**Kick-off: tape-guided carton vehicle**

Our customers build carton-handling lines and want a vehicle that they can drop into those lines as a finished unit. It is a battery-driven guided vehicle. It runs both ways along magnetic tape that is already on the floor, turns on the spot, and passes cartons sideways to and from fixed stations with a powered conveyor across its top. We plan for 120 a year.

**Load.** It carries 50 kg, in cartons 400 mm wide. The stations' surface is 725 mm above the floor, and ours must lie within 5 mm of that. Some lines will also put a carton up to 180 mm high on a lower deck, so the 50 kg may lie on either level.

**Travel.** It does 40 m/min laden, on ramps of 2 degrees and on floors with bumps and dips of 5 mm. One charge lasts an eight-hour shift, half of it driving, with 200 transfers. The plants' chargers are 24 V.

**Size.** With everything mounted, it is at most 950 mm long, 650 mm wide and 950 mm high. It turns inside a circle of 1.1 m. Empty, it weighs no more than 110 kg.

**People.** They share the aisles with it, and ISO 3691-4 applies. Laden and at full speed, it must stop within 0.3 m. A standing operator reads its state and resets it at one place.

**Integration and service.** The line's control reaches it by radio. One person changes the batteries, without dismantling the conveyor.

We are a sheet-metal and machining shop. There will be no press tools or moulds for this number, and two fitters do the assembly.

---

## What the floor and the load ask

I start from a working allowance of 80 kg for the empty vehicle. A tally by assemblies comes to about 91 kg, so I calculate with that: 141 kg laden, or 1,383 N. The 2 degree ramp takes 48 N and rolling, at 3 percent, 41 N. Steady driving therefore needs about 90 N of thrust. The other hard cases are an emergency stop with the load on top, a dip under a driven wheel, and 50 kg on either deck.

## Two driven wheels between four castors

A single steered wheel must sit near one end, so the vehicle would behave differently each way. Wheels with angled rollers would add sideways travel that nobody asks for, at the price of four motors. I choose two driven wheels on one axle in the middle, 380 mm apart, steered by their difference in speed. Four 75 mm castors stand 530 x 340 mm apart. The vehicle is then the same in both directions and spins about its own centre.

Six wheels on a rigid chassis would leave the driven ones hanging over a dip. Each driven wheel therefore has its own cradle, which slides 10 mm up and down on two pins. The pins stand in the wheel's plane, so the wheel's load does not cock the bushes. Two springs press each cradle down. At 1.94 N/mm and 37 mm of compression each gives 72 N. With about 120 N of wheels and motors, the driven pair carries some 410 N. At a friction of 0.6 that grips with about 250 N. In a 10 mm dip under both wheels the springs lose 78 N and 200 N of grip remain, still twice the 90 N needed. The payload goes to the castors: 970 N over four, each rated for 75 kg.

## Fitting two motors into the width

The cradle plates leave 268 mm between them. Two motors of 150 mm, end to end on the axle, need 300 mm. I set one ahead of the axle and one behind it, facing opposite ways, and join each to its wheel by a 41-tooth pinion and a 59-tooth gear of module 1.5. This also keeps the wheel's load off the gearhead.

The motor gives 0.32 N m. Through 20:1, 59:41 and an efficiency of 0.77 that is 7 N m at the wheel, or 112 N of thrust each and 224 N for both. At 102 rpm a 125 mm wheel does 40 m/min. The wheel overhangs its outer bearing by 50 mm, so 205 N bends the 20 mm shaft with 10 N m, about 13 MPa. Thrust and tooth load bring that to about 20, where C45 endures some 100 at a keyway. The outer 6004 bearing sees 205 x 88/38 = 475 N, a tenth of its static rating of 5 kN.

## Handing over the carton

Driven rollers would need a row of small drives, and short cartons dip between them. A belt on a flat bed carries any carton and fits in the 42.5 mm between frame and belt surface. The belt is 420 mm wide and runs over two 35 mm steel rollers. Two ribs under it run in grooves in the rollers' ends and hold it straight in both directions. The bed is stainless steel, since the belt would wear paint off.

At a friction of 0.25, 50 kg drags with 123 N; at 18.5 mm radius that is 2.3 N m. The 60 W motor and its 30:1 worm give 3.2 N m at the roller and about 0.2 m/s. The motor hangs under the belt and drives through a universal joint, a jackshaft and a short chain. The drive roller's blocks butt on the bed's side bars, so the chain's centres stay put while the belt is stretched at the other roller.

## A body from flat sheet and tube

With no press tools or moulds, the shape must come from the laser, the press brake, the rolls and the saw. The base is one 3 mm plate with its sides folded down as sills. Four columns carry the top plate. Each end is one 1.5 mm sheet, rolled to a nose of 750 mm radius and two 50 mm corners. The upper frame is square tube, mostly 30 mm, with 1.5 mm walls, sawn and welded. Body and frame are powder coated. Bearing housings and guide blocks are machined aluminium. Only the gear and chain guards and the screen's wedge are printed in nylon, because their shapes do not fold easily from one sheet.

The lower deck is a lid of 10 mm black acrylic, because a steel one would shield the radio under it. It rests on a ledge and on two aluminium channels, which lift out for service. I estimate 1.4 mm of sag under 50 kg. Unloaded, its underside clears the battery strap by 5 mm.

## Batteries out through the side

The frame and conveyor stand over the lid, so lifting batteries upwards is awkward. I put two 12 V, 22 Ah blocks in a drawer on full-extension slides. It travels 244 mm and brings the blocks' inner ends 26 mm outside the skin. One person then lifts out 6.2 kg at a time. A plug at the back connects as the drawer shuts, and rubber buffers take the blow, so the floating socket does not.

The blocks hold 528 Wh, of which I count on 360 Wh. I estimate 59 W driving, laden on a level floor with an average rolling resistance of 2 percent, and 18 W standing. Four hours of each, plus 200 transfers of 5 s at 45 W, make about 320 Wh.

## Stopping among people

Each end has an obstacle sensor behind a low window, a rubber safety edge and a stop button. The buttons and edges act on a two-channel safety relay and latch. The sensor's inner zone of 0.4 m stops the wheels and releases them by itself. On a straight run only the leading end is watched, so the vehicle can back away from an obstacle.

Spring brakes of 0.5 N m at the motors could hold more than the tyres grip, so grip decides: 246 N on 141 kg is 1.7 m/s². From 0.67 m/s, with 0.1 s of reaction, it stops in 0.19 m on the level and 0.23 m down the ramp. Braking moves the resultant by 0.18 of the centre's height. Even for a centre 0.6 m up that is 108 mm, inside the castors' nearest 235 mm.

A mast of two aluminium profiles at one corner puts the screen, reset button and stack light together. The screen's middle is 0.89 m up and the reset 0.83 m, above the light. The screen is tilted up by 35 degrees, so an eye 1.6 m up and 0.6 m away looks down on it by 50 degrees, 15 off square. At 0.55 m and 18 degrees it would be 42 off, and the operator would have to stoop.

## Wiring, assembly and service

Switchgear and the control board sit on one removable plate behind the front doors. The motor drivers lie on the base plate, which cools them. Motor leads have a level run that bends as the wheels rise. Conveyor cables climb inside a rear post and the screen's cable inside the mast.

The body is welded and coated first. The fitters build each wheel, motor and spring set on the bench; the pins' caps hold the springs, so the set hangs under the deck by two screws without load. Castors, electrics, doors and drawer follow, then the upper frame with its conveyor, and last the mast and lid. The side doors have no outside handles; their bolts are drawn from inside, with the lid off.

## Check against the brief

- **Length, width, height:** met as drawn, at 860, 560 and 937 mm against 950, 650 and 950. The screen sets the width and the height.
- **Turning circle:** met as drawn, under 930 mm against 1,100. Circle and sizes must be worked out again with the scanners asked for below.
- **Mass:** about 91 kg by tally, against 110; to be weighed, with scanners and larger blocks in.
- **Station height:** 727.5 mm by drawing. That leaves 2.5 mm for the tolerances of castors and welds, so it is to be measured. If it comes out high, posts 2.5 mm shorter will centre it.
- **Cartons:** met. The guides are 406 mm apart, and the lower deck takes 199 mm under the side rails. Stations must stand on the side with the docking sensor, away from the mast, whose screen reaches 55 mm past the skin. Whether every line allows that is still to be asked of the buyer; if not, the mast needs another place.
- **50 kg on either deck:** the belt drive has the torque; the lid's sag is to be tested, also under a load left on for a shift, since acrylic creeps.
- **Speed and ramp:** met by calculation, with 224 N against 90 N, and at 24 V with 2,940 of the motors' 3,000 rpm. The speed at 23 V is to be tested; if it falls short, gears of 42 and 58 teeth fit the same centres and give 4 percent more.
- **Tape:** one magnetic sensor ahead of the axle and one behind it read the tape from 25 mm up; to be tested.
- **5 mm bumps and dips:** met on the move, by the 10 mm of travel. Missed from rest against a sharp 5 mm edge: laden, two castors then need 2 x 243 N x 18.7/32.5 = 280 N, more than the tyres grip. If at a start the wheels stand still for a second at the motors' rated 224 N, the control therefore backs the vehicle off by 0.2 m, once, and takes the edge at 0.3 m/s: lifting two castors takes 2 x 243 N x 5 mm = 2.4 J, and 141 kg at 0.3 m/s bring 6.3 J. Up the ramp it gains that speed in 6.3 J / (224 - 90) N = 47 mm. If the wheels are held again, or are held on the move, it may be by a person or a thing that the sensors miss: the vehicle then stays braked and calls for help by radio and speaker. This is to be tested laden, on the ramp and out of a short dip.
- **Shift:** missed once the safety scanners asked for below are in. As drawn it takes 320 of 360 Wh, to be tested. At the 3 percent of rolling that I took for the thrust, it would need about 380 Wh, and miss. Driven laden without a halt, it lasts only about 6 hours. The 40 Wh to spare are 5 W over the eight hours, and the two scanners take more. The drawer therefore needs larger blocks, enough for the 380 Wh and all added sensors. The columns, and the lid 5 mm above the strap, leave no room for them, so the space around the drawer must be laid out anew.
- **24 V charging:** the voltage fits, the rest is open. The fuse passes 10 A, but AGM blocks of 22 Ah usually take only 0.3 A per Ah, or 6.6 A. The buyer must tell us the chargers' current, and whether they can be given the matching three-contact plug; the larger blocks are then chosen to suit.
- **Stopping:** 0.23 m down the ramp by calculation, against 0.3; to be tested, also on dusty floors. Below a friction of 0.45 it would miss, and the cradles would need stronger springs.
- **ISO 3691-4:** missed as drawn, and to be assessed once this is mended. The sensors look out 63 mm above the floor and miss overhanging objects, and nothing watches the sides in a turn. Safety scanners at two opposite corners must watch the sides and stop a turn, and each end needs a second sensor that looks higher; their places within the 650 mm of width have to be worked out.
- **Operator's place:** partly missed. Screen and reset are at the top of the mast and the stack light reads from afar. But the screen's lower edge stands 32 mm further out than the reset button and 28 mm above its middle, which hides the button from an eye that looks down on it by more than 41 degrees. From 0.6 m away it is 52, so the operator must press it by feel, or step back to about 0.9 m to see it. The button must move out from under the screen. The screen is 0.93 m from a standing operator's eye; at a 200th of that, letters need 4.7 mm, and the state is shown in letters of 6 mm.
- **Radio, battery change:** met in layout; radio range is to be tested.
- **120 a year, two fitters:** no part of ours needs a press tool or mould. A vehicle is due about every second working day; whether the fitters manage that isn't shown, and is to be timed on the first.

Two more trade-offs remain. The gear guards hang 13 mm above the floor, lower than the skirt's 18 mm; with the wheel in a 5 mm dip beside a 5 mm bump, 3 mm are left. The wheel housings have no seals of their own, so only sealed bearings may be fitted.

The model that follows still lacks the safety scanners, the higher sensors, the larger blocks and a reset button in plain sight. It cannot be released before they are in.

design.py (build123d, millimetres) builds the pieces and their assembly, and ends with product, the parts list, where each made piece names the folder of its shop programs. Its other words: bodies: what moves as one, the first standing still; joins: how the copies of a body hold; joints: a tree, each at 0 in the pose drawn; stops: copies that meet at the end of a range; couples: gears, screws, belts and cables; rolls: how it runs on the floor; springs: their two ends; cables: drawn only; order: each copy with the way it comes from, and how far; show: about six seconds of the product at work; along: threaded on before the wire is fixed; carries: the load of its use; yearly: how many are made in a year; spec: the ratings, loads, sizes and flows of such a product; drives: what moves each axis; tools: tool points with their payload; tolerances: datums, sizes and fits that matter, by piece. Part 1 of 6:

FILE: design.py
"""Two-way piggyback AGV, 50 kg, with a cross belt conveyor.

X is along travel (front doors at -X), Y across, Z up. Body sheets and frame tubes have their origin on the floor under the
middle of the axle; pieces of an end are drawn at the rear (+X) and turned half round for the front. Round pieces stand on Z.
"""
import math

from build123d import *


# ---------------------------------------------------------------- standards
CLEAR = {3: 3.4, 4: 4.5, 5: 5.5, 6: 6.6, 8: 9}  # ISO 273 medium
PITCH = {3: 0.5, 4: 0.7, 5: 0.8, 6: 1, 8: 1.25}
CORE = {3: 2.5, 4: 3.3, 5: 4.2, 6: 5, 8: 6.8}
KEYWAY = {15: (5, 3, 2.3), 20: (6, 3.5, 2.8)}  # DIN 6885, by shaft: width, depth in the shaft, depth in the hub
BEARING_6004, BEARING_6001 = (20, 27, 42, 12), (12, 17, 28, 8)  # bore, inner ring, outside, width
LEAD = 0.5  # lead-in chamfer
SLIP = 0.02  # play of a keyed hub on its shaft
TIGHT = 0.01  # interference at a bearing's inner ring, within k6
FLOAT = 0.2  # end play at a bearing's outer ring
CLINCH = {3: (4.2, 6.3, 1.5), 4: (5.4, 7.9, 2), 5: (6.4, 8.7, 2), 6: (8.7, 11, 4)}  # self-clinching nuts: hole, body and its height
WELD_NUT = {5: (10, 4, 7, 0.7), 8: (14, 6.5, 10.5, 0.9)}  # DIN 929: across flats, height, the collar's hole, the collar's height
SCREW_WAY = 11  # an M5 head and its driver pass the near wall of a tube or guard

# ---------------------------------------------------------------- body
SIDE, SKIRT, BODY_TOP = 250, 18, 325
SKIN, PLATE, BRACKET = 1.5, 3, 2  # sheet thicknesses
NOSE, NOSE_R, NOSE_ANGLE, CORNER_R = 372, 750, 16, 50
NOSE_X = NOSE - NOSE_R  # centre of the nose's arc
SEAM, GAP = 248, 1
DECK = 142  # top of the base plate, and the sill of all doors
DOOR_HALF, DOOR_TOP = 200, 307
HINGE_L, HINGE_W, HINGE_T, HINGE_KNUCKLE, HINGE_PIN, HINGE_HOLES = 35, 28, 2, 5, 2.5, (8.5, 11.5)
HINGE_LIFT, PULL_LIFT, PULL_HEAD = 0.05, 0.3, 3.65  # flat fittings stand off the curved nose
END_HINGE_Z, SIDE_HINGE_Z = (176, 277), (180, 292)
STOP_X, WELL_R = 340, 36
RECESS_HALF, RECESS_Z, RECESS_DEEP = 196, (42, 84), 8
WINDOW, WINDOW_Z, WINDOW_HOLES, WINDOW_HOLE = (43, 22), 63, (52, 29), 2.5
END_VENT_Y, END_VENT, END_VENT_PITCH, END_VENT_ROWS = (129, 166), (32, 3.5), 6.5, 5
BAR_Z, TAIL_Y = (106, 121), (142, 203)  # light bar, with a red lamp at each end
MARKER_Z, MARKER_Y = (129, 138), (108, 200)  # green lamps
CORNER_LAMP, CORNER_LAMP_Z, CORNER_LAMP_ANGLE = (80, 11), 207, 50
SIDE_VENT, SIDE_VENT_X, SIDE_VENT_Z, SIDE_VENT_PITCH, SIDE_VENT_ROWS = (48, 4.5), 27, 74, 8.6, 10
PANEL_SCREWS = [(x, z) for x in (-235, -62, 62, 235) for z in (30, 118)]
RATING, RATING_AT, RATING_HOLES = (98, 60, 1), (-172, 280), (90, 52)
PULL, PULL_CUP, PULL_HOLES, LID_CUP = (102, 56, 2.5), (78, 32, 12), (90, 44), 9  # the lid's cup ends within the lid: the batteries pass under it
PULL_GROOVE = (86, 40, 1, 0.6)  # round the cup: length, height, width, depth
DOOR_PULL_AT, HATCH_PULL_Z = (133, 268), 245
LATCH_AT, LATCH_FACE, LATCH_D = (23, 226), (16, 50, 2.5), 12
GAUGE, GAUGE_Z, KEY_Z, START_AT, BUTTON_D = (46, 22), 258, 218, (160, 280), 16
HATCH_HALF = 96
LOUVRE, LOUVRE_AT, LOUVRE_APART, LOUVRE_PITCH, LOUVRE_ROWS = (40, 3.5), (-175, 229), (46, 76), 7, 10  # four fields of slots
CHARGE_Y, CHARGE_D, CHARGE_DEEP = 75, 20, 12  # charge socket, in the rear recess
STIFFENER, DOOR_PLAY = 9, 0.5  # the near door's lower edge is folded in; the top plate's edge lies so far behind the side doors
LID, LID_T, OPENING = (498, 426), 10, (476, 404)
LID_BEARER, LID_BEARER_R, LID_BEARER_ENDS, LID_BEARER_PLAY = (36, 25), 4, (212, 219), 0.5  # its channel and its tongues end at these y
# Doors without a handle are bolted from inside by index plungers M12 x 1.5 with a long stroke
PLUNGER, PLUNGER_PITCH, PLUNGER_HEX, PLUNGER_KNOB, PLUNGER_NUT = (12, 20), 1.5, (14, 7), (25, 24), (18, 6)  # thread, hexagon, knob and nut: across and long
PLUNGER_PIN, PLUNGER_TRAVEL, PLUNGER_GAP, KEEP_D = 6, 9, 5, 7  # the gap lets its body swing past the column
LUG, LUG_HOLE, LUG_AT, FRONT_BOLT_Y, DOOR_PAD = (30, 12, 52), 13.5, 14, 35, (10, 8.4, 7)  # the lug: width, leg beyond the plunger, foot
BUMPER_Z, BUMPER_H, BUMPER_ANGLE, CARRIER_T, BUMPER_T = 29, 20, 18, 16, 42
BUMPER_SCREW_ANGLES, BUMPER_LEAD_ANGLE = (-14.5, -7.5, 0, 7.5, 14.5), 3.5

# ---------------------------------------------------------------- chassis
SILL_X, SILL_Z = 245, 22
DECK_WINDOWS = [((-172, 0), (88, 280)), ((0, 115), (150, 190))]  # middle and size: air for the switchgear and the batteries
COLUMN, COLUMN_AT = 25, (130, 227.5)  # beside the drawer; the end shells carry the corners
CASTOR_X, CASTOR_Y, CASTOR_H, CASTOR_D, CASTOR_W, CASTOR_TRAIL = 265, 170, 100, 75, 25, 30
CASTOR_PLATE, CASTOR_HOLES = (67, 77, 2.5), (51.5, 61.5)
BEAM_W, BEAM_L, BEAM_WINDOW, BEAM_WINDOW_Y = 84, 430, (50, 56), 92
SENSOR_SCREWS = [(293, -20), (293, 20)]
READER_X, READER_Z, READER = 262, 33, (50, 70, 22)
READER_SCREWS = [(READER_X - 12, 45), (READER_X + 12, 45)]
OBSTACLE_X, OBSTACLE, OBSTACLE_HOLES = 337, (46, 70, 50), (30, 50)
GUIDE_SENSOR, GUIDE_SENSOR_Z, GUIDE_SENSOR_HOLES = (17, 160, 47), 25, (120, 60)  # its holes: apart, and above the floor
HANGER_X, HANGER_SCREWS, HANGER_SET = CASTOR_X - BEAM_W / 2 - PLATE, (50, 122), 8  # the guide sensor's height is set in slots

# ---------------------------------------------------------------- drive unit
WHEEL_D, WHEEL_W, HUB_L, TRACK = 125, 40, 30, 380  # the short hub lets a wheel off its shaft inside the sill
AXLE = WHEEL_D / 2
MODULE, GEAR_TEETH, PINION_TEETH, FACE_W, BACKLASH = 1.5, 59, 41, 14, 0.08
MOTOR_AT = (-72, 21)  # from the axle; 75 apart
GEARHEAD, GEARHEAD_L, GEARHEAD_PCD, PILOT_D, MOTOR_SHAFT, MOTOR_SHAFT_L = 80, 54, 94, 34, 15, 36
CRADLE_Y, CRADLE_T, CRADLE_X, CRADLE_Z = 134, 6, 160, (24, 126)
SLIDER, SLIDER_X, SLIDER_Z, SLIDER_SCREW, SLIDER_END = (40, 30), 140, 60, 10, 16  # guide block
DOWEL, DOWEL_AT, DOWEL_HOLE = (4, 16), [(-13, -9), (13, 9)], (11, 3.8, 12.5)  # the hole: depth reamed, drill, depth drilled
DOWEL_SLIP = 4.03  # oversize reamer in the cradle plate, so that both dowels of a block enter
# along the axle, from the cradle plate's outer face
HOUSING_D, HOUSING_BACK, FLANGE_D, FLANGE_T, FLANGE_PCD, LIP_D = 54, 48, 76, 6, 65, 37
SHAFT_D, COLLAR_D, COLLAR_L, SPACER_L, SPACER_BORE = 20, 26, 26, 9, 20.25
GEAR_AT = FLANGE_T + SPACER_L
WHEEL_AT = (TRACK - WHEEL_W) / 2 - CRADLE_Y - CRADLE_T
SHAFT_END = WHEEL_AT + HUB_L - 1
SHAFT_START = FLANGE_T - 2 * BEARING_6004[3] - COLLAR_L
WHEEL_KEY_L, WHEEL_KEY_AT, PINION_KEY_L, PINION_HUB, GEAR_BOSS = 40, 37, 20, (30, 10), 40
GEAR_GUARD_SCREWS, PRINT_WALL, PRINT_EAR = [(58, 0), (-115, 21)], 2, 4
TRAVEL, PIN_D, PIN_PLAY, PIN_HEAD, BUFFER_T = 10, 12, 0.2, 24, 3
PIN_CAP, SPIGOT, SPIGOT_PLAY, PIN_WASHER = (34, 3), (16, 13, 2.5), (1, 0.4), (8.4, 24, 2)  # the spigot: diameter, across flats, height
PIN_Y = TRACK / 2  # in the wheel's plane, so that its load doesn't cock the bushes
PIN_OUT = PIN_Y - CRADLE_Y - CRADLE_T
BUSH = (12, 18, 12, 24, 3)  # bore, outside, length, flange, its thickness
PIN_SHOULDER = SLIDER_Z + SLIDER[1] / 2 + BUSH[4] + TRAVEL + BUFFER_T
PIN_FOOT = SLIDER_Z - SLIDER[1] / 2 - BUSH[4] - TRAVEL - BUFFER_T
# 1.9 N/mm and 72 N as fitted: the drive wheels carry 410 N and grip with 250 N, and 480 N of the empty vehicle stay on the castors
SPRING_WIRE, SPRING_D, SPRING_COILS, SPRING_FREE = 2.5, 32, 8, 98
SPRING_SEAT = SLIDER_Z + SLIDER[1] / 2
SPRING_L = DECK - PLATE - PIN_CAP[1] - SPRING_SEAT

# ---------------------------------------------------------------- upper frame
FRAME_X, FRAME_TOP, TUBE, MID_TUBE, MID_Z, WALL, TUBE_R = 280, 685, 30, 25, 567, 1.5, 2
FRAME_BOLT, BOLT_WAY = (193, SIDE - TUBE / 2), 14
POST_WAY, WAY_D, RAIL_EXIT_Y, RAIL_EXIT_D = (270.8, 228.7), 14.25, -34, 18  # cable way and weld vent under each post
CHANNEL_SCREW = (268, 160)
DOCK_X, DOCK_W, DOCK, DOCK_Z = 55, 50, (40, 28, 50), 617

# ---------------------------------------------------------------- conveyor
TOP, WEB_X = 750, 252
ROLLER_Y, ROLLER_Z, ROLLER_D, ROLLER_L, ROLLER_BORE, ROLLER_SEAT, ROLLER_HEAD = 222, 708, 35, 376, 29, (30, 20), 24
BELT_W, BELT_T, TAKE_UP = 420, 2, (10, 5)  # the idler slides inward to fit the belt, and outward to stretch it
V_GUIDE_X, V_GUIDE, GROOVE = 200, (6, 4), (8, 5)  # K6 profiles under the belt, and their grooves in the rollers: width and depth
ROW_Y = [74 * k for k in range(-2, 3)]  # screws into the side bars
WEB_HOLE, WEB_HOLE_AT = 4, (111, 696)
GUIDE_X, GUIDE_END_X, GUIDE_FLARE_Y, GUIDE_LIP = 203, 210, 186, 21  # a 400 mm carton passes
EYE_Y, EYE_Z, EYE = 133, 736.5, (32, 11)
EYE_SCREWS = (226, 10)
BED_Y, BED_TOP, SIDE_BAR, BED_SCREW_Y = 186, ROLLER_Z + ROLLER_D / 2, (12, 30), (-160, -37, 37, 160)
SIDE_BAR_X = WEB_X - BRACKET - SIDE_BAR[0] / 2
RIB_Y, RIB, BED_WAY = (-EYE_Y, 0, EYE_Y), (36, 26), (226, -46)
BED_HALF, WING_X, RIB_NOTCH = 194, 212, (12, 5)  # the belt's guides run beside the bed, over notches in its ribs
BLOCK, JACK_Z, KEY_WAY = (36, 2 * (ROLLER_Z - FRAME_TOP), 20), 10, 5  # bearing block
JOURNAL_D, JOURNAL_L, JOURNAL_HOLLOW, PRESS = 15, WEB_X - BLOCK[2] - ROLLER_L / 2, (18, 32), 0.05
CHAIN_PITCH, CHAIN_ROLLER, CHAIN_PLATE, CHAIN_LINKS, CHAIN_SLOPE, CHAIN_X = 6.35, 3.3, 6, 58, 30, 217.5  # 04C
SPROCKET_TEETH, SPROCKET_T, SPROCKET_HUB, SPROCKET_L, SPROCKET_SCREW, SHORT_KEY_L = 15, 2.8, 24, 15, 8, 12
CHAIN_C = (CHAIN_LINKS - SPROCKET_TEETH) * CHAIN_PITCH / 2
JACK_Y = -ROLLER_Y + CHAIN_C * math.cos(math.radians(CHAIN_SLOPE))
JACKSHAFT_Z = ROLLER_Z - CHAIN_C * math.sin(math.radians(CHAIN_SLOPE))
GUARD_X, GUARD_Y, GUARD_Z = (76, 189), (-150, -62), (572, 677)
GUARD_SCREWS = [(x, y) for x in (102, 162) for y in (-132, -76)]
COVER_SCREWS, GUARD_FACE_SCREWS = [(120, -72), (144, -72)], [(87, 592), (87, 644)]
GEARBOX_L, GEARBOX_Z, GEARBOX_SHAFT_L, BELT_MOTOR_D, BELT_MOTOR_L, BELT_MOTOR_Z = 43, (574, 672), 27, 58, 120, 614
GEARBOX_SCREWS = [(y, z) for y in (-136, -71) for z in (586, 662)]
COUPLING_D, COUPLING_L, COUPLING_BORE_L, COUPLING_X = 28, 60, 20, 84
JACKSHAFT_X = (COUPLING_X + COUPLING_L - COUPLING_BORE_L + 1, CHAIN_X + SPROCKET_L - SPROCKET_T / 2)
COUPLING_HUBS = (COUPLING_BORE_L / 2, COUPLING_L - COUPLING_BORE_L / 2)  # its keys and set screws
FLANGE_UNIT_HOLES, FLANGE_UNIT_T, FLANGE_RING_SCREW, GEARBOX_GRIP = 53, 6.5, 15.5, 35  # KFL002
BEARER_Y, BEARER_T, CHAIN_SET = (-150, -56), 5, 4
BEARER_WINDOWS, RAIL_NOTCH = [(-175, 110), (-45, 96), (58, 56)], (16, 12, 5)  # middle and length; the chain's notch: width, depth, corner
CHAIN_GUARD_SCREWS = [(242, -122), (242, -90)]
FINGER_STOP, GUIDE_EAR = (6, 20), (10, 8)  # they close the gaps beside the belt's edge, which lead to the chain

# ---------------------------------------------------------------- mast
MAST, MAST_X, MAST_Y, MAST_FOOT, MAST_TOPS, CAP_T = 40, (230, 270), -SIDE - 20, 208, (641, 909), 3
SLOT_PITCH, SLOT_W, SLOT_LIP, MAST_PORT = 20, 6.2, 1.8, 4.2  # 20 series, slot 6
MAST_FACE = MAST_X[1] + MAST / 2
POST_SCREW_Z, MAST_INLET_Z, MAST_WAY_Z = (400, 620), 270, (839, 821, 690)  # the feed leaves above the stack light's lead, so that they don't cross
SCREEN, SCREEN_TILT, SCREEN_AT = (140, 96, 15), 35, (MAST_FACE + 18, -235, 890)  # middle of its back; it leans over the mast's cap
WEDGE_Y, WEDGE_Z, WEDGE_SCREW_Z, SCREEN_SCREW_Y = (-290, -178), (882, 912), 894, (-208, -188)
RESET_BOX, RESET_Z, RESET_SCREWS = (20, 36, 46), 830, [(-10, -15), (10, 15)]
LIGHT_AT, LIGHT_D, LIGHT_BRACKET_T, LIGHT_BRACKET_R, LIGHT_SCREW_Z = (332, -222, 686), 35, 5, 8, 660
TIER_Z, TIER_H, TIER_RIBS = (33, 65, 97), 29, 24

# ---------------------------------------------------------------- electrics
EAR, EAR_T = 12, 3  # fixing ears of bought units
BATTERY, BATTERY_Y, TERMINAL_X, TERMINAL_Y = (77, 181, 167), 123, 20, 50  # 12 V 22 Ah block, sold within 2 mm
TRAY_HALF, TRAY_BACK, TRAY_WALL, TRAY_EAR, TRAY_WINDOW, PLUG_X = 84.5, -10, 50, 22, (100, 120), 39
TRAY_Z = DECK + 2
TRAY_FLOOR = TRAY_Z + BRACKET
SLIDE_L, SLIDE_DEEP, SLIDE_T, SLIDE_RAILS, SLIDE_BALL, SLIDE_TRACK = 250, 12.7, 1, (35, 28, 21), 3.2, 7.6  # ball-bearing slide 35 x 250, full extension
SLIDE_HOLES, SLIDE_FRONT, SLIDE_Z = ((37, 133, 229), (35, 125, 215)), 243, DECK + 20  # holes of the fixed and the drawer's rail, from the front
SLIDE_STOP, SLIDE_LEVER = (10, 9), (36, 6, 1.5)  # the middle rail's tab: from the front, and its top; the springy lever that meets it
DRAWER_GUIDE = (220, 16, 40)  # length, foot, height
BOLT_D, BOLT_AT, BOLT_ENGAGED, BOLT_TRAVEL, BOLT_HOLES = 8, (22, 231), 5, 7, (8.5, 9)  # the drawer's latch; its hole in the tray and its slot in the deck
# Slammed at 0.5 m/s, the drawer brings 1.8 J; two buffers of 71 N/mm take that in 4.6 mm, with 720 N. At rest they hold it against its bolt with 70 N.
OVERRUN, DRAWER_BUFFER, BUFFER_STUD, BUFFER_PRESS, BUFFER_SET = 6, (20, 16.8, 20), (6, 18, 1.5), 0.5, 2  # nothing hard meets within the overrun
STOP_PLATE, BUFFER_Z = (24, 28, 5), DECK + 16
SOCKET_GAP, SOCKET_ENGAGED, SOCKET_EAR_Y = OVERRUN + 2, 12, -12
FLOAT_MOUNT, SHOULDER = (6, 9, 1.5), (4, 6)  # the socket's grommets: hole, flange and its thickness; their screws' shoulder
PAD, PAD_SQUEEZE, SIDE_PAD_Z = (20, 140, 8), 2.5, TRAY_Z + 38
STRAP, STRAP_HALF = (20, 18), (BATTERY[1] + SKIN) / 2 + PAD[2] - PAD_SQUEEZE  # width and foot
STRAP_STUD_Y = [BATTERY_Y + s * (STRAP_HALF + 10.25) for s in (-1, 1)]
STRAP_HIGH = BATTERY[2] + PAD[2] - PAD_SQUEEZE
CATCH, CATCH_SLOTS, CATCH_ANGLES = (32, 13, 13), [(-12, 6.9), (12, 6.9)], (10, -5.5)  # the first is as near its hinge as the door's pull is
DRIVER, JUNCTION, DUCT, SPEAKER, SOCKET, FUSE = (96, 61, 30), (110, 30, 20), (206, 25, 40), (64, 64, 34), (30, 40, 20), (30, 22, 20)
FUSE_BLOCK, PRECHARGE = (50, 32, 30), (30, 16, 16)
GROMMET_D, GROMMETS = 25, [(-12, -58), (330, 0), (-330, 0), (137, 55), (324, 71)]
PANEL_X, PANEL_Y, PANEL_FOOT, PANEL_TOP, PANEL_SCREW_X, PANEL_SCREW_Y = (-295, -120), 163, 14.5, DECK + 14, (-215, -128), 171
PANEL_WINDOWS = [((-258, -52), (50, 190)), ((-156, -52), (48, 190)), ((-205, 108), (100, 60))]  # middle and size
RAIL_X, RAIL_Y, RAIL = -205, (-160, 56), (35, 7.5)  # EN 60715 top-hat rail
MODULE_L, MODULE_TERMINAL_Z = 86, 22
# on the rail: middle, width, height
TERMINALS, MAIN_FUSE, CHARGE_FUSE, LOGIC_FUSE, CONTACTOR = (-144, 30, 42), (-119.5, 18, 62), (-104, 12, 62), (-91.5, 12, 62), (-62.5, 45, 70)
BRAKE_RELAY, SAFETY_RELAY, CONVERTER, RADIO = (-33.5, 12, 70), (-15.5, 22.5, 100), (14, 35, 55), (43.5, 22.5, 75)
BOARD, BOARD_AT, BOARD_HOLES, STANDOFF = (140, 96, 1.6), (-205, 108), (130, 86), 10
BOARD_PLUGS = {"J1": (-50, -40), "J2": (-28, -41), "J3": (-4, -41), "J4": (20, -41), "J9": (45, -41), "J5": (-45, 41), "J6": (-7, 41), "J8": (37, 41)}

# ================================================================ geometry helpers
X, Y, Z = Vector(1, 0, 0), Vector(0, 1, 0), Vector(0, 0, 1)
UP, DOWN = (Align.CENTER, Align.CENTER, Align.MIN), (Align.CENTER, Align.CENTER, Align.MAX)
HALF = Rot(0, 0, 180)


def sin(a):
    return math.sin(math.radians(a))


def cos(a):
    return math.cos(math.radians(a))


def at(point, z_dir=Z, x_dir=None):
    """A place whose Z points along z_dir."""
    z_dir = Vector(z_dir)
    return Location(Plane(point, x_dir=x_dir or (Y if abs(z_dir.X) > 0.99 else X), z_dir=z_dir))


def both(places):
    return [*places, *[HALF * place for place in places]]


def grid(dx, dy):
    return [(sx * dx / 2, sy * dy / 2) for sx in (-1, 1) for sy in (-1, 1)]


def bearing_of(y):
    """The angle at which the nose lies y from the middle."""
    return math.degrees(math.asin(y / NOSE_R))


def nose(angle, z, out=0):
    """A place on the nose: Z points outward, Y up."""
    r = NOSE_R + out
    return at((NOSE_X + r * cos(angle), r * sin(angle), z), (cos(angle), sin(angle), 0), (-sin(angle), cos(angle), 0))


NOSE_FLAT = (SIDE - NOSE_R * sin(NOSE_ANGLE) - CORNER_R * (1 - sin(NOSE_ANGLE))) / cos(NOSE_ANGLE)  # between nose and corner
CORNER_X = NOSE_X + (NOSE_R - CORNER_R) * cos(NOSE_ANGLE) - NOSE_FLAT * sin(NOSE_ANGLE)
DOOR_ANGLE, GAP_ANGLE = bearing_of(DOOR_HALF), bearing_of(GAP / 2)


def corner(side, angle, z, out=0):
    """A place on a corner: Z points outward, Y up."""
    way = Vector(cos(angle), side * sin(angle), 0)
    return at(Vector(CORNER_X, side * (SIDE - CORNER_R), z) + way * (CORNER_R + out), way, Z.cross(way))


def end_outline(inset, start):
    """The body's plan from x = start to the nose, inset from the skin's outer face."""
    def flat(place):
        return place.position.X, place.position.Y

    with BuildSketch() as plan:
        with BuildLine():
            for s in (1, -1):
                tangent = flat(corner(s, NOSE_ANGLE, 0, -inset))
                Line(flat(nose(s * NOSE_ANGLE, 0, -inset)), tangent)
                ThreePointArc(tangent, flat(corner(s, 50, 0, -inset)), (CORNER_X, s * (SIDE - inset)))
                Polyline((CORNER_X, s * (SIDE - inset)), (start, s * (SIDE - inset)), (start, 0))
            ThreePointArc(flat(nose(NOSE_ANGLE, 0, -inset)), (NOSE - inset, 0), flat(nose(-NOSE_ANGLE, 0, -inset)))
        make_face()
    return plan.sketch


def band(outs, angles, heights):
    """A piece of ring that follows the nose: distances out from the skin, angles and heights, each from and to."""
    with BuildPart() as ring:
        with BuildSketch(Plane(nose(min(angles), 0).position, x_dir=(cos(min(angles)), sin(min(angles)), 0), z_dir=(sin(min(angles)), -cos(min(angles)), 0))):
            with Locations((outs[0], heights[0])):
                Rectangle(outs[1] - outs[0], heights[1] - heights[0], align=Align.MIN)
        revolve(axis=Axis((NOSE_X, 0, 0), Z), revolution_arc=max(angles) - min(angles))
    return ring.part


def block(xs, ys, zs):
    """A box between the given faces."""
    return Solid.make_box(abs(xs[1] - xs[0]), abs(ys[1] - ys[0]), abs(zs[1] - zs[0]), Plane((min(xs), min(ys), min(zs))))


def flange(middle, out, up, width, reach, t, lap=0, inner=None):
    """A 90 degree bend, of inner radius t unless given, and its leg. middle: on the sharp outer corner; lap widens the leg to close a box's corners."""
    out, up, r = Vector(out), Vector(up), t + (inner or t)
    section = Plane(middle, x_dir=out, z_dir=out.cross(up))
    with BuildPart() as fold:
        with BuildSketch(section):
            with Locations((-r, r)):
                Circle(r)
                Circle(r - t, mode=Mode.SUBTRACT)
                Rectangle(r, r, align=(Align.MIN, Align.MAX), mode=Mode.INTERSECT)
        extrude(amount=width / 2, both=True)
        with BuildSketch(section):
            with Locations((-t, r)):
                Rectangle(t, reach - r, align=Align.MIN)
        extrude(amount=width / 2 + lap, both=True)
    return fold.part


def folded(points, t):
    """The section of a strip that is folded with inner radius t; points lie on its middle line."""
    with BuildSketch() as section:
        with BuildLine():
            FilletPolyline(*points, radius=1.5 * t)
        trace(line_width=t)
    return section.sketch


def turned(*profile):
    """A solid of revolution about Z from (diameter, z) corners."""
    with BuildPart() as body:
        with BuildSketch(Plane.XZ):
            with BuildLine():
                Polyline(*[(d / 2, z) for d, z in profile], close=True)
            make_face()
        revolve(axis=Axis.Z)
    return body.part


def drilled_depth(d, depth):
    return depth + 3 * PITCH[d]


def tapped(d, depth):
    """A blind tapped hole down from z = 0, with the tap drill's run-out and point."""
    floor = -drilled_depth(d, depth)
    return turned((0, 0), (d, 0), (d, -depth), (CORE[d], -depth), (CORE[d], floor), (0, floor - 0.3 * CORE[d]))


def lead_in(d):
    """The chamfer at the mouth of a hole that goes down from z = 0."""
    return turned((0, 0), (d + 2 * LEAD, 0), (d, -LEAD), (0, -LEAD))


def pierce(places, d, deep=2 * PLATE):
    """Holes through the wall at each place, along its Z."""
    with Locations(*places):
        Cylinder(d / 2, 2 * deep, mode=Mode.SUBTRACT)


def keyseat(shaft, length, z):
    """The round-ended keyway on the +X side of a shaft along Z."""
    width, deep, _ = KEYWAY[shaft]
    with BuildPart() as seat:
        with BuildSketch(Plane.YZ.offset(shaft / 2 - deep)):
            with Locations((0, z)):
                SlotOverall(length, width, rotation=90)
        extrude(amount=deep + 1)
    return seat.part


def keyway(shaft):
    """The keyway on the +X side of a hub's bore."""
    width, _, deep = KEYWAY[shaft]
    return block((0, shaft / 2 + deep), (-width / 2, width / 2), (-100, 100))


def ears(size):
    """Where the two screws of a bought unit bear."""
    return [Pos(s * (size[0] + EAR) / 2, 0, EAR_T) for s in (-1, 1)]


def hinge_screws(side):
    """The screws of a hinge's fixed (-1) or moving (1) leaf."""
    return [Pos(side * HINGE_HOLES[0], s * HINGE_HOLES[1], HINGE_T) for s in (-1, 1)]


def hinge_leaves(side):
    """Fixed and moving leaves at the nose's door edge on that side: each leaf is turned about the pin until it lies on the curve."""
    lean = math.degrees(HINGE_HOLES[0] / NOSE_R)
    seats = [nose(side * DOOR_ANGLE, z, HINGE_LIFT) * Rot(0, 0, 90 + 90 * side) for z in END_HINGE_Z]
    return [[seat * Pos(0, 0, HINGE_KNUCKLE / 2) * Rot(0, way * lean, 0) * Pos(0, 0, -HINGE_KNUCKLE / 2) for seat in seats] for way in (-1, 1)]


# ================================================================ places that pieces share
SIDE_HINGES = [at((-SEAM + GAP / 2, -SIDE, z), -Y) for z in SIDE_HINGE_Z]
LOUVRE_HINGES = [at((-SEAM + GAP / 2, SIDE, z), Y) for z in SIDE_HINGE_Z]
SERVICE_HINGES = [HALF * hinge for hinge in SIDE_HINGES]
CHARGE_SOCKET = nose(bearing_of(CHARGE_Y), WINDOW_Z, -RECESS_DEEP)
DOOR_PULL = nose(bearing_of(DOOR_PULL_AT[0]), DOOR_PULL_AT[1], PULL_LIFT)
PULL_SCREWS = [Pos(x, y, PULL[2]) for x, y in grid(*PULL_HOLES)]
CURVED_PULL_SCREWS = [Pos(0, y, -NOSE_R) * Rot(0, bearing_of(x), 0) * Pos(0, 0, NOSE_R + PULL_HEAD) for x, y in grid(*PULL_HOLES)]  # square to the door
LATCH = nose(bearing_of(LATCH_AT[0]), LATCH_AT[1])
START_BUTTONS = [nose(s * bearing_of(START_AT[0]), START_AT[1]) for s in (-1, 1)]
RATING_PLATE = at((RATING_AT[0], -SIDE, RATING_AT[1]), -Y)
CASTORS = both([Pos(CASTOR_X, s * CASTOR_Y, CASTOR_H) for s in (-1, 1)])
PINS = both([Pos(s * SLIDER_X, -PIN_Y, 0) for s in (-1, 1)])
HANGER_SEATS = [at((HANGER_X, s * HANGER_SCREWS[0] / 2, HANGER_SCREWS[1]), -X) for s in (-1, 1)]
GUIDE_SEATS = [at((HANGER_X - EAR_T, s * GUIDE_SENSOR_HOLES[0] / 2, GUIDE_SENSOR_HOLES[1]), -X) for s in (-1, 1)]
FRAME_BOLTS = grid(2 * FRAME_BOLT[0], 2 * FRAME_BOLT[1])
CATCHES = [HALF * nose(a, DECK, -SKIN - 0.03) * Rot(-90, 0, 0) for a in CATCH_ANGLES]
BOLT_OFF = SIDE - SKIN - COLUMN_AT[1]  # a plunger's axis, from its door
SAGITTA = 0.16  # a flat lug stands off the curved door in its middle
COLUMN_L = BODY_TOP - PLATE - DECK
# the holes that the plungers enter, for the plain, side, louvre and service doors: Z points to the knob, Y to the door
KEEPS = [HALF * nose(-bearing_of(FRONT_BOLT_Y), DECK, -SKIN - SAGITTA - BOLT_OFF) * Rot(-90, 0, 180)]
KEEPS += [at((sx * (COLUMN_AT[0] + COLUMN / 2), sy * COLUMN_AT[1], DECK + COLUMN_L / 2), sx * X, -sx * sy * Z) for sx, sy in ((1, -1), (-1, 1), (1, 1))]
DRAWER_RAILS, SLIDES = [[at((s * (TRAY_HALF + SLIDE_DEEP), SLIDE_FRONT - back, SLIDE_Z), -s * X, Y) for s in (1, -1)] for back in (0, OVERRUN)]
GUIDE_Y = SLIDE_FRONT - OVERRUN - SLIDE_HOLES[0][1]
FIXED_RAIL_SCREWS = [slide * Pos(-x, 0, SLIDE_T) for slide in SLIDES for x in SLIDE_HOLES[0]]
DRAWER_RAIL_SCREWS = [slide * Pos(-x, 0, SLIDE_DEEP - SLIDE_T) * Rot(180, 0, 0) for slide in DRAWER_RAILS for x in SLIDE_HOLES[1]]
DRIVERS = [Pos(-55, -185, DECK), Pos(66, -185, DECK), Pos(190, -10, DECK) * Rot(0, 0, 90)]
JUNCTIONS = both([Pos(318, -97, DECK) * Rot(0, 0, 90)])
DUCTS = [Pos(10, -128, DECK), Pos(10, -98, DECK)]
SPEAKER_AT = Pos(198, 140, DECK)
SOCKET_AT, FUSE_BLOCK_AT, PRECHARGE_AT = Pos(PLUG_X, TRAY_BACK - SOCKET_GAP - SOCKET[1] / 2, DECK + FLOAT_MOUNT[2]), Pos(-72, -66, DECK), Pos(-25, -27, DECK)
SOCKET_EARS = [Pos(0, SOCKET_EAR_Y) * ear for ear in ears(SOCKET)]
SOCKET_SCREWS = [SOCKET_AT * ear * Pos(0, 0, -EAR_T - FLOAT_MOUNT[2]) for ear in SOCKET_EARS]
PLUG = Pos(PLUG_X, TRAY_BACK + SOCKET[1] / 2, TRAY_FLOOR)
BATTERY_FUSE = Pos(-PLUG_X, TRAY_BACK + SOCKET[1] / 2, TRAY_FLOOR)
TRAY_STUDS = [(0, y) for y in STRAP_STUD_Y] + [((place * ear).position.X, place.position.Y) for place, size in ((PLUG, SOCKET), (BATTERY_FUSE, FUSE)) for ear in ears(size)]
PANEL_FEET = [(x, s * PANEL_SCREW_Y) for x in PANEL_SCREW_X for s in (-1, 1)]
RAIL_SCREW_Y = (RAIL_Y[0] + 10, RAIL_Y[1] - 10)
DECK_SCREWS = [catch * Pos(x, y, EAR_T) for catch in CATCHES for x, y in CATCH_SLOTS]
DECK_UNITS = [(DRIVERS, DRIVER), (JUNCTIONS, JUNCTION), (DUCTS, DUCT), ([SPEAKER_AT], SPEAKER), ([FUSE_BLOCK_AT], FUSE_BLOCK), ([PRECHARGE_AT], PRECHARGE)]
DECK_SCREWS += [place * ear for places, size in DECK_UNITS for place in places for ear in ears(size)]
TOP_JUNCTION = at((-45, -100, GUARD_Z[1]), -Z)
SCREEN_PLACE = at(SCREEN_AT, (cos(SCREEN_TILT), 0, sin(SCREEN_TILT)), Y)
SCREEN_SCREWS = [SCREEN_PLACE * Pos(y - SCREEN_AT[1], 14, -6) * Rot(180, 0, 0) for y in SCREEN_SCREW_Y]
PHOTOCELLS = both([Pos(0, s * EYE_Y, 0) for s in (-1, 1)])
EYE_HOLES = [(sx * EYE_SCREWS[0], sy * EYE_Y + k * EYE_SCREWS[1]) for sx in (-1, 1) for sy in (-1, 1) for k in (-1, 1)]
FLANGE_HOLES = grid(FLANGE_PCD * cos(45), FLANGE_PCD * cos(45))
GEARHEAD_HOLES = grid(GEARHEAD_PCD * cos(45), GEARHEAD_PCD * cos(45))
SLIDER_HOLES = [(s * SLIDER_X + k * SLIDER_SCREW, SLIDER_Z - AXLE) for s in (-1, 1) for k in (-1, 1)]
DOWEL_HOLES = [(s * SLIDER_X + x, SLIDER_Z - AXLE + z) for s in (-1, 1) for x, z in DOWEL_AT]


# ================================================================ chassis and skin
def make_base_plate():
    """The deck inside the body, with its sides folded down as sills."""
    inner = SIDE - SKIN
    with BuildPart() as base:
        with BuildSketch(Plane.XY.offset(DECK - PLATE)):
            add(end_outline(SKIN, 0))
            mirror(about=Plane.YZ)
            with Locations((0, inner), (0, -inner)):
                Rectangle(2 * SILL_X, 4 * PLATE, mode=Mode.SUBTRACT)
            with GridLocations(2 * SILL_X + PLATE + 1, 2 * inner, 2, 2):  # bend reliefs
                SlotOverall(7 * PLATE, PLATE + 1, rotation=90, mode=Mode.SUBTRACT)
            for middle, size in DECK_WINDOWS:
                with Locations(middle):
                    RectangleRounded(*size, 10, mode=Mode.SUBTRACT)
        extrude(amount=PLATE)
        with BuildSketch(*[Plane(pin * Pos(0, 0, DECK)) for pin in PINS]):  # the flats hold a guide pin while its screw is tightened; it floats along them to suit its bushes
            Circle((SPIGOT[0] + SPIGOT_PLAY[0]) / 2)
            Rectangle(2 * SPIGOT[0], SPIGOT[1] + SPIGOT_PLAY[1], mode=Mode.INTERSECT)
        extrude(amount=-PLATE, mode=Mode.SUBTRACT)
        for s in (-1, 1):
            add(flange((0, s * inner, DECK), s * Y, -Z, 2 * SILL_X, DECK - SILL_Z, PLATE))
        with BuildSketch(Plane.XZ):
            with Locations((0, SIDE_VENT_Z)):
                RectangleRounded(106, 86, 5)  # behind the vents
            with Locations((-148, SIDE_VENT_Z), (148, SIDE_VENT_Z)):
                RectangleRounded(140, 72, 10)
        extrude(amount=SIDE, both=True, mode=Mode.SUBTRACT)
        pierce(both([at((x, -inner, z), Y) for x, z in PANEL_SCREWS]) + [Pos(x, y, DECK) for x, y in PANEL_FEET], CLINCH[4][0])
        with BuildSketch(Plane.XY.offset(DECK)):  # the drawer's bolt bears on this slot's outer end
            with Locations((BOLT_AT[0], BOLT_AT[1] + BOLT_D / 2)):
                SlotOverall(BOLT_HOLES[1] + OVERRUN, BOLT_HOLES[1], rotation=90, align=(Align.MAX, Align.CENTER))
        extrude(amount=-PLATE, mode=Mode.SUBTRACT)
        pierce(KEEPS[:1], KEEP_D)
        pierce([Pos(x, y, DECK) for x, y in GROMMETS], GROMMET_D)
        pierce([SPEAKER_AT], 50)
        pierce(DECK_SCREWS + SOCKET_SCREWS, 3, 3 * PLATE)
    return base.part


def make_castor_beam():
    half, top = (BEAM_W - PLATE) / 2, DECK - PLATE
    with BuildPart() as beam:
        with BuildSketch(Plane.XZ):
            with Locations((CASTOR_X, 0)):
                add(folded([(-half, top), (-half, CASTOR_H + PLATE / 2), (half, CASTOR_H + PLATE / 2), (half, top)], PLATE))
        extrude(amount=BEAM_L / 2, both=True)
        pierce([castor * Pos(x, y) for castor in CASTORS[:2] for x, y in grid(*CASTOR_HOLES)], WELD_NUT[8][2])
        with BuildSketch(Plane.XY.offset(CASTOR_H)):
            with Locations((CASTOR_X, -BEAM_WINDOW_Y), (CASTOR_X, BEAM_WINDOW_Y)):
                RectangleRounded(*BEAM_WINDOW, 10)
        extrude(amount=PLATE, mode=Mode.SUBTRACT)
        pierce([Pos(x, y, CASTOR_H) for x, y in SENSOR_SCREWS + READER_SCREWS] + HANGER_SEATS, 3, 3 * PLATE)
    return beam.part


def square_tube(size, length):
    """A length of tube standing on z = 0."""
    with BuildPart() as tube:
        with BuildSketch():
            RectangleRounded(size, size, TUBE_R)
            RectangleRounded(size - 2 * WALL, size - 2 * WALL, TUBE_R - WALL, mode=Mode.SUBTRACT)
        extrude(amount=length)
    return tube.part


def make_column():
    """It props the top plate and a lid bearer."""
    with BuildPart() as column:
        add(square_tube(COLUMN, COLUMN_L))
        pierce([at((0, COLUMN / 2, COLUMN_L / 2), Y)], KEEP_D)
    return column.part


def stop_well(grow):
    """The plan of the notch in which a stop button sits."""
    with BuildSketch() as well:
        with Locations((STOP_X + 2 * WELL_R, 0)):
            SlotCenterToCenter(4 * WELL_R, 2 * (WELL_R + grow))
    return well.sketch


LID_TONGUE = LID_BEARER[0] - 2 * (PLATE + LID_BEARER_R)


def make_lid_bearer():
    """Its tongues lie on two columns, flush with the top plate."""
    (wide, deep), (end, tongue) = LID_BEARER, LID_BEARER_ENDS
    with BuildPart() as bearer:
        Box(LID_TONGUE, 2 * tongue, PLATE, align=DOWN)
        for s in (-1, 1):
            add(flange((s * wide / 2, 0, 0), s * X, -Z, 2 * end, deep, PLATE, inner=LID_BEARER_R))
    return bearer.part


def make_top_plate():
    with BuildPart() as top:
        with BuildSketch(Plane.XY.offset(BODY_TOP - PLATE)):
            add(end_outline(SKIN, 0))
            add(stop_well(0), mode=Mode.SUBTRACT)
            mirror(about=Plane.YZ)
            RectangleRounded(*OPENING, 10, mode=Mode.SUBTRACT)
            with Locations((0, SIDE - SKIN), (0, SKIN - SIDE)):
                Rectangle(2 * SEAM, 2 * DOOR_PLAY, mode=Mode.SUBTRACT)
            with Locations((0, SIDE - SKIN)):  # the hatch overruns
                RectangleRounded(2 * (HATCH_HALF + GAP), 2 * (OVERRUN + GAP), 2, mode=Mode.SUBTRACT)
            with GridLocations(2 * COLUMN_AT[0], 0, 2, 1):  # the lid bearers drop in
                for wide, end in zip((LID_BEARER[0], LID_TONGUE), LID_BEARER_ENDS):
                    Rectangle(wide + 2 * LID_BEARER_PLAY, 2 * (end + LID_BEARER_PLAY), mode=Mode.SUBTRACT)
        extrude(amount=PLATE)
        pierce([Pos(x, y, BODY_TOP) for x, y in FRAME_BOLTS], WELD_NUT[8][2])
        pierce([Pos(*POST_WAY, BODY_TOP)], math.ceil(WAY_D))
    return top.part


def end_shell():
    """Side, corner, nose, corner and side in one rolled sheet, with the openings that both ends have."""
    through = (-3 * SKIN, 3 * SKIN)
    with BuildPart() as shell:
        with BuildSketch(Plane.XY.offset(SKIRT)):
            add(end_outline(0, SEAM))
            add(end_outline(SKIN, SEAM - 1), mode=Mode.SUBTRACT)
        extrude(amount=BODY_TOP - SKIRT)
        add(band(through, (-DOOR_ANGLE - GAP_ANGLE, DOOR_ANGLE + GAP_ANGLE), (DECK, DOOR_TOP)), mode=Mode.SUBTRACT)
        add(band(through, (-bearing_of(WELL_R), bearing_of(WELL_R)), (DOOR_TOP - 1, BODY_TOP + 1)), mode=Mode.SUBTRACT)
        add(band(through, (-bearing_of(TAIL_Y[1]), bearing_of(TAIL_Y[1])), BAR_Z), mode=Mode.SUBTRACT)
        add(band(through, (-bearing_of(RECESS_HALF), bearing_of(RECESS_HALF)), RECESS_Z), mode=Mode.SUBTRACT)
        for s in (-1, 1):
            add(band(through, [s * bearing_of(y) for y in MARKER_Y], MARKER_Z), mode=Mode.SUBTRACT)
            with BuildSketch(Plane(corner(s, CORNER_LAMP_ANGLE, CORNER_LAMP_Z))):
                SlotOverall(*CORNER_LAMP, rotation=90)
            extrude(amount=2 * SKIN, both=True, mode=Mode.SUBTRACT)
        pierce([nose(a, BUMPER_Z) for a in BUMPER_SCREW_ANGLES], CLEAR[5])
        pierce([nose(BUMPER_LEAD_ANGLE, BUMPER_Z)], 7.5)
    return shell.part


def make_front_shell():
    with BuildPart() as shell:
        add(end_shell())
        leaves = hinge_leaves(1)[0] + hinge_leaves(-1)[0] + [HALF * hinge for hinge in SIDE_HINGES + LOUVRE_HINGES]
        pierce([leaf * screw for leaf in leaves for screw in hinge_screws(-1)], CLINCH[3][0])
    return shell.part


def make_rear_shell():
    with BuildPart() as shell:
        add(end_shell())
        pierce([leaf * screw for leaf in hinge_leaves(1)[0] + hinge_leaves(-1)[0] + SERVICE_HINGES for screw in hinge_screws(-1)], CLINCH[3][0])
        pierce([at((MAST_X[1], -SIDE, MAST_INLET_Z), Y)], 10)  # the mast's cable
    return shell.part


def make_well_wall():
    with BuildPart() as wall:
        with BuildSketch(Plane.XY.offset(DOOR_TOP)):
            add(stop_well(SKIN))
            add(stop_well(0), mode=Mode.SUBTRACT)
            Rectangle(2 * nose(bearing_of(WELL_R + SKIN), 0, -SKIN).position.X, 2 * SIDE, mode=Mode.INTERSECT)
        extrude(amount=BODY_TOP - PLATE - DOOR_TOP)
    return wall.part


def make_well_floor():
    with BuildPart() as floor:
        with BuildSketch(Plane.XY.offset(DOOR_TOP - BRACKET)):
            add(stop_well(5))
            add(end_outline(SKIN + 0.3, 0), mode=Mode.INTERSECT)
            with Locations((STOP_X, 0)):
                Circle(22.3 / 2, mode=Mode.SUBTRACT)  # IEC 60947-5-1, 22 mm
        extrude(amount=BRACKET)
    return floor.part


RECESS_ANGLE = bearing_of(RECESS_HALF + 3)


def make_recess_panel():
    with BuildPart() as panel:
        add(band((-RECESS_DEEP - SKIN, -RECESS_DEEP), (-RECESS_ANGLE, RECESS_ANGLE), (RECESS_Z[0] - PLATE, RECESS_Z[1] + PLATE)))
        with BuildSketch(Plane(nose(0, WINDOW_Z, -RECESS_DEEP))):
            RectangleRounded(*WINDOW, 2)
        with BuildSketch(*[Plane(nose(s * bearing_of(y), WINDOW_Z, -RECESS_DEEP)) for s in (-1, 1) for y in END_VENT_Y]):
            with GridLocations(0, END_VENT_PITCH, 1, END_VENT_ROWS):
                Rectangle(*END_VENT)
        extrude(amount=2 * SKIN, both=True, mode=Mode.SUBTRACT)
        pierce([nose(bearing_of(y), WINDOW_Z + z, -RECESS_DEEP) for y, z in grid(*WINDOW_HOLES)], WINDOW_HOLE)
    return panel.part


def make_socket_panel():
    """The rear recess panel."""
    with BuildPart() as panel:
        add(make_recess_panel())
        pierce([CHARGE_SOCKET], CHARGE_D + 0.3)
    return panel.part


def make_recess_rib():
    with BuildPart() as rib:
        add(band((-RECESS_DEEP, -SKIN), (-RECESS_ANGLE, RECESS_ANGLE), (0, PLATE)))
    return rib.part


def end_door(start, end):
    return band((-SKIN, 0), (start + GAP_ANGLE, end - GAP_ANGLE), (DECK + GAP, DOOR_TOP - GAP))


def pull_cutout(place):
    with BuildSketch(Plane(place)) as cutout:
        RectangleRounded(PULL_CUP[0] + 1, PULL_CUP[1] + 1, 3)
    return extrude(cutout.sketch, amount=PULL_CUP[2], both=True, mode=Mode.PRIVATE)


def make_latch_door():
    with BuildPart() as door:
        add(end_door(0, DOOR_ANGLE))
        add(pull_cutout(DOOR_PULL), mode=Mode.SUBTRACT)
        pierce([LATCH], LATCH_D + 0.3)
        pierce([DOOR_PULL * screw for screw in CURVED_PULL_SCREWS] + [leaf * screw for leaf in hinge_leaves(1)[1] for screw in hinge_screws(1)], CLINCH[3][0])
    return door.part


def make_plain_door():
    with BuildPart() as door:
        add(end_door(-DOOR_ANGLE, 0))
        pierce([leaf * screw for leaf in hinge_leaves(-1)[1] for screw in hinge_screws(1)], CLINCH[3][0])
    return door.part


def make_rear_door():
    """It carries the battery gauge, the key switch and a start button for each way. It opens once the loose pins of its +Y hinges are drawn."""
    with BuildPart() as door:
        add(end_door(-DOOR_ANGLE, DOOR_ANGLE))
        with BuildSketch(Plane(nose(0, GAUGE_Z))):
            Rectangle(GAUGE[0] + 0.3, GAUGE[1] + 0.3)
        extrude(amount=PLATE, both=True, mode=Mode.SUBTRACT)
        pierce([*START_BUTTONS, nose(0, KEY_Z)], BUTTON_D + 0.3)
        pierce([leaf * screw for leaf in hinge_leaves(1)[1] + hinge_leaves(-1)[1] for screw in hinge_screws(1)], CLINCH[3][0])
    return door.part


def make_side_door():
    """It has no handle: under the lid its bolt is drawn, and it is pushed open from inside."""
    with BuildPart() as door:
        add(block((GAP - SEAM, SEAM - GAP), (-SIDE, SKIN - SIDE), (DECK + GAP + 2 * SKIN, BODY_TOP - GAP)))
        add(block((MAST_X[0] - MAST / 2 - GAP, SEAM), (-SIDE, 0), (MAST_FOOT - GAP, BODY_TOP)), mode=Mode.SUBTRACT)  # clears the mast
        add(flange((0, -SIDE, DECK + GAP), -Z, Y, 2 * (SEAM - GAP), STIFFENER, SKIN))
        pierce([hinge * screw for hinge in SIDE_HINGES for screw in hinge_screws(1)] + [RATING_PLATE * Pos(x, y) for x, y in grid(*RATING_HOLES)], CLINCH[3][0])
    return door.part

def make_bolt_lug():
    """Its foot is spot welded to a door. The plunger is set in the wide hole by its two nuts, so that the door shuts flush. Origin on the plunger's axis."""
    (wide, leg, foot), back = LUG, BOLT_OFF - BRACKET / 2
    with BuildPart() as lug:
        with BuildSketch(Plane.YZ):
            add(folded([(-leg, 0), (back, 0), (back, -foot)], BRACKET))
        extrude(amount=wide / 2, both=True)
        fillet(lug.edges().filter_by(Axis.Z).group_by(Axis.Y)[0] + lug.edges().filter_by(Axis.Y).group_by(Axis.Z)[0], 3)
        pierce([Pos()], LUG_HOLE)
    return lug.part


def hatch_side_door(side, hinges):
    """A door between the battery hatch and the front (-1) or the rear (1) seam."""
    with BuildPart() as door:
        add(block((side * HATCH_HALF, side * (SEAM - GAP)), (SIDE - SKIN, SIDE), (DECK + GAP, BODY_TOP - GAP)))
        pierce([hinge * screw for hinge in hinges for screw in hinge_screws(1)], CLINCH[3][0])
    return door.part


def make_service_door():
    return hatch_side_door(1, SERVICE_HINGES)


def make_louvre_door():
    """It vents the batteries and the switchgear."""
    with BuildPart() as door:
        add(hatch_side_door(-1, LOUVRE_HINGES))
        with BuildSketch(Plane.XZ.offset(-SIDE)):
            with Locations(*[(LOUVRE_AT[0] + x, LOUVRE_AT[1] + z) for x, z in grid(*LOUVRE_APART)]):
                with GridLocations(0, LOUVRE_PITCH, 1, LOUVRE_ROWS):
                    SlotOverall(*LOUVRE)
        extrude(amount=SKIN, mode=Mode.SUBTRACT)
    return door.part


def make_vent_panel():
    with BuildPart() as panel:
        with BuildSketch(Plane.XZ.offset(SIDE - SKIN)):
            with Locations((0, (SKIRT + DECK) / 2)):
                Rectangle(2 * (SEAM - GAP), DECK - SKIRT)
            with Locations((0, SIDE_VENT_Z)):
                with GridLocations(2 * SIDE_VENT_X, SIDE_VENT_PITCH, 2, SIDE_VENT_ROWS):
                    SlotOverall(*SIDE_VENT, mode=Mode.SUBTRACT)
            with Locations(*PANEL_SCREWS):
                Circle(CLEAR[4] / 2 + 0.25, mode=Mode.SUBTRACT)
        extrude(amount=SKIN)
    return panel.part


def make_rating_plate():
    with BuildPart() as plate:
        with BuildSketch():
            RectangleRounded(*RATING[:2], 2)
            with GridLocations(*RATING_HOLES, 2, 2):
                Circle(CLEAR[3] / 2, mode=Mode.SUBTRACT)
        extrude(amount=RATING[2])
    return plate.part


LID_PULL = Pos(0, 0, BODY_TOP + LID_T) * Rot(0, 0, 90)
HATCH_PULL = at((0, SIDE, HATCH_PULL_Z), Y, -X)


def make_deck_lid():
    """Black acrylic, which the radio's signal passes. On its ledge and two bearers it sags 1.4 mm under 50 kg, 5 mm above the battery strap."""
    with BuildPart() as lid:
        with BuildSketch(Plane.XY.offset(BODY_TOP)):
            RectangleRounded(*LID, 3)
        extrude(amount=LID_T)
        add(pull_cutout(LID_PULL), mode=Mode.SUBTRACT)
        pierce([LID_PULL * screw for screw in PULL_SCREWS], CLEAR[3], 2 * LID_T)
    return lid.part


def make_bumper_carrier():
    with BuildPart() as carrier:
        add(band((0, CARRIER_T), (-BUMPER_ANGLE, BUMPER_ANGLE), (BUMPER_Z - BUMPER_H / 2, BUMPER_Z + BUMPER_H / 2)))
        pierce([nose(a, BUMPER_Z) for a in BUMPER_SCREW_ANGLES], CLEAR[5], 2 * CARRIER_T)
        pierce([nose(BUMPER_LEAD_ANGLE, BUMPER_Z)], CLEAR[6], 2 * CARRIER_T)
    return carrier.part


def make_sensor_bracket():
    """Holds the obstacle sensor behind the low window."""
    with BuildPart() as bracket:
        with BuildSketch(Plane.XY.offset(CASTOR_H - BRACKET)):
            with Locations((OBSTACLE_X - 15, 0)):
                RectangleRounded(76, OBSTACLE[1], 4)
            with Locations(*SENSOR_SCREWS):
                Circle(CLEAR[3] / 2, mode=Mode.SUBTRACT)
            with Locations(*[(OBSTACLE_X + x, y) for x, y in grid(*OBSTACLE_HOLES)[::3]]):
                Circle(CLEAR[4] / 2, mode=Mode.SUBTRACT)
        extrude(amount=BRACKET)
    return bracket.part


def make_reader_bracket():
    low, high = READER_Z + READER[2] + BRACKET / 2, CASTOR_H - BRACKET / 2
    with BuildPart() as bracket:
        with BuildSketch(Plane.YZ.offset(READER_X)):
            add(folded([(-30, low), (30, low), (30, high), (56, high)], BRACKET))
        extrude(amount=20, both=True)
        pierce([Pos(x, y, high) for x, y in READER_SCREWS], CLEAR[3])
        pierce([Pos(READER_X, y, low) for y in (-18, 12)], CLEAR[4])
    return bracket.part


def make_sensor_hanger():
    """Aluminium."""
    (wide, low), (apart, high) = GUIDE_SENSOR_HOLES, HANGER_SCREWS
    half = [(wide / 2 + 10, low - 10), (wide / 2 + 10, low + 10), (apart / 2 + 10, high + 11)]
    with BuildPart() as hanger:
        with BuildSketch(Plane.YZ.offset(HANGER_X)):
            Polygon(*half, *[(-y, z) for y, z in half[::-1]], align=None)
            with Locations((-apart / 2, high), (apart / 2, high)):
                SlotCenterToCenter(HANGER_SET, CLEAR[3], rotation=90, mode=Mode.SUBTRACT)
        extrude(amount=PLATE)
        pierce(GUIDE_SEATS, CLINCH[4][0], 3 * PLATE)
    return hanger.part


# ================================================================ battery drawer and electrical plate
def make_drawer_guide():
    """An angle that carries a slide."""
    (long, foot, high), x = DRAWER_GUIDE, TRAY_HALF + SLIDE_DEEP + BRACKET / 2
    with BuildPart() as guide:
        with BuildSketch(Plane.XZ):
            add(folded([(x + foot, DECK + BRACKET / 2), (x, DECK + BRACKET / 2), (x, DECK + high)], BRACKET))
        extrude(amount=long / 2, both=True)
        pierce([Pos(0, -GUIDE_Y) * screw for screw in FIXED_RAIL_SCREWS[:3]], 4)
    return guide.part


def make_battery_tray():
    front, inset = SIDE - SKIN, 2 * BRACKET
    with BuildPart() as tray:
        add(block((inset - TRAY_HALF, TRAY_HALF - inset), (TRAY_BACK, front - inset), (TRAY_Z, TRAY_FLOOR)))
        for s in (-1, 1):
            add(flange((s * TRAY_HALF, (TRAY_BACK + front - inset) / 2, TRAY_Z), s * X, Z, front - inset - TRAY_BACK, TRAY_WALL, BRACKET))
            add(block((s * TRAY_HALF, s * (TRAY_HALF - BRACKET)), (front - TRAY_EAR, front), (TRAY_Z + 2 * inset, HATCH_PULL_Z)))  # carries the pull on the hatch
        add(flange((0, front, TRAY_Z), Y, Z, 2 * (TRAY_HALF - inset), TRAY_WALL, BRACKET))  # the hatch is spot welded to it
        with BuildSketch(Plane.XY.offset(TRAY_Z)):
            with Locations((0, BATTERY_Y)):
                RectangleRounded(*TRAY_WINDOW, 10)
        extrude(amount=BRACKET, mode=Mode.SUBTRACT)
        pierce([Pos(x, y, TRAY_Z) for x, y in TRAY_STUDS] + DRAWER_RAIL_SCREWS, 4)
        pierce([Pos(*BOLT_AT, TRAY_Z)], BOLT_HOLES[0])
    return tray.part


def make_drawer_stop():
    """It is welded to the deck, and a buffer is set in its thread. Origin on the buffer's axis."""
    wide, high, t = STOP_PLATE
    with BuildPart() as stop:
        with BuildSketch():
            with Locations((0, DECK - BUFFER_Z)):
                Rectangle(wide, high, align=(Align.CENTER, Align.MIN))
            fillet(vertices().group_by(Axis.Y)[-1], 3)
        extrude(amount=t)
        pierce([Pos()], BUFFER_STUD[0])
    return stop.part


def make_tray_striker():
    """It is welded to floor and wall in a rear corner of the tray, and meets a buffer."""
    wide, high, t = STOP_PLATE
    with BuildPart() as striker:
        with BuildSketch():
            RectangleRounded(wide, high, 3)
        extrude(amount=t)
    return striker.part


def make_battery_hatch():
    with BuildPart() as hatch:
        add(block((GAP - HATCH_HALF, HATCH_HALF - GAP), (SIDE - SKIN, SIDE), (DECK + GAP, BODY_TOP - GAP)))
        add(pull_cutout(HATCH_PULL), mode=Mode.SUBTRACT)
        pierce([HATCH_PULL * screw for screw in PULL_SCREWS], CLINCH[3][0])
    return hatch.part


def make_battery_strap():
    foot, top, half, toe = TRAY_FLOOR + SKIN / 2, TRAY_FLOOR + STRAP_HIGH + SKIN / 2, STRAP_HALF, STRAP_HALF + STRAP[1]
    with BuildPart() as strap:
        with BuildSketch(Plane.YZ):
            with Locations((BATTERY_Y, 0)):
                add(folded([(-toe, foot), (-half, foot), (-half, top), (half, top), (half, foot), (toe, foot)], SKIN))
        extrude(amount=STRAP[0] / 2, both=True)
        pierce([Pos(0, y, foot) for y in STRAP_STUD_Y], CLEAR[4])
    return strap.part
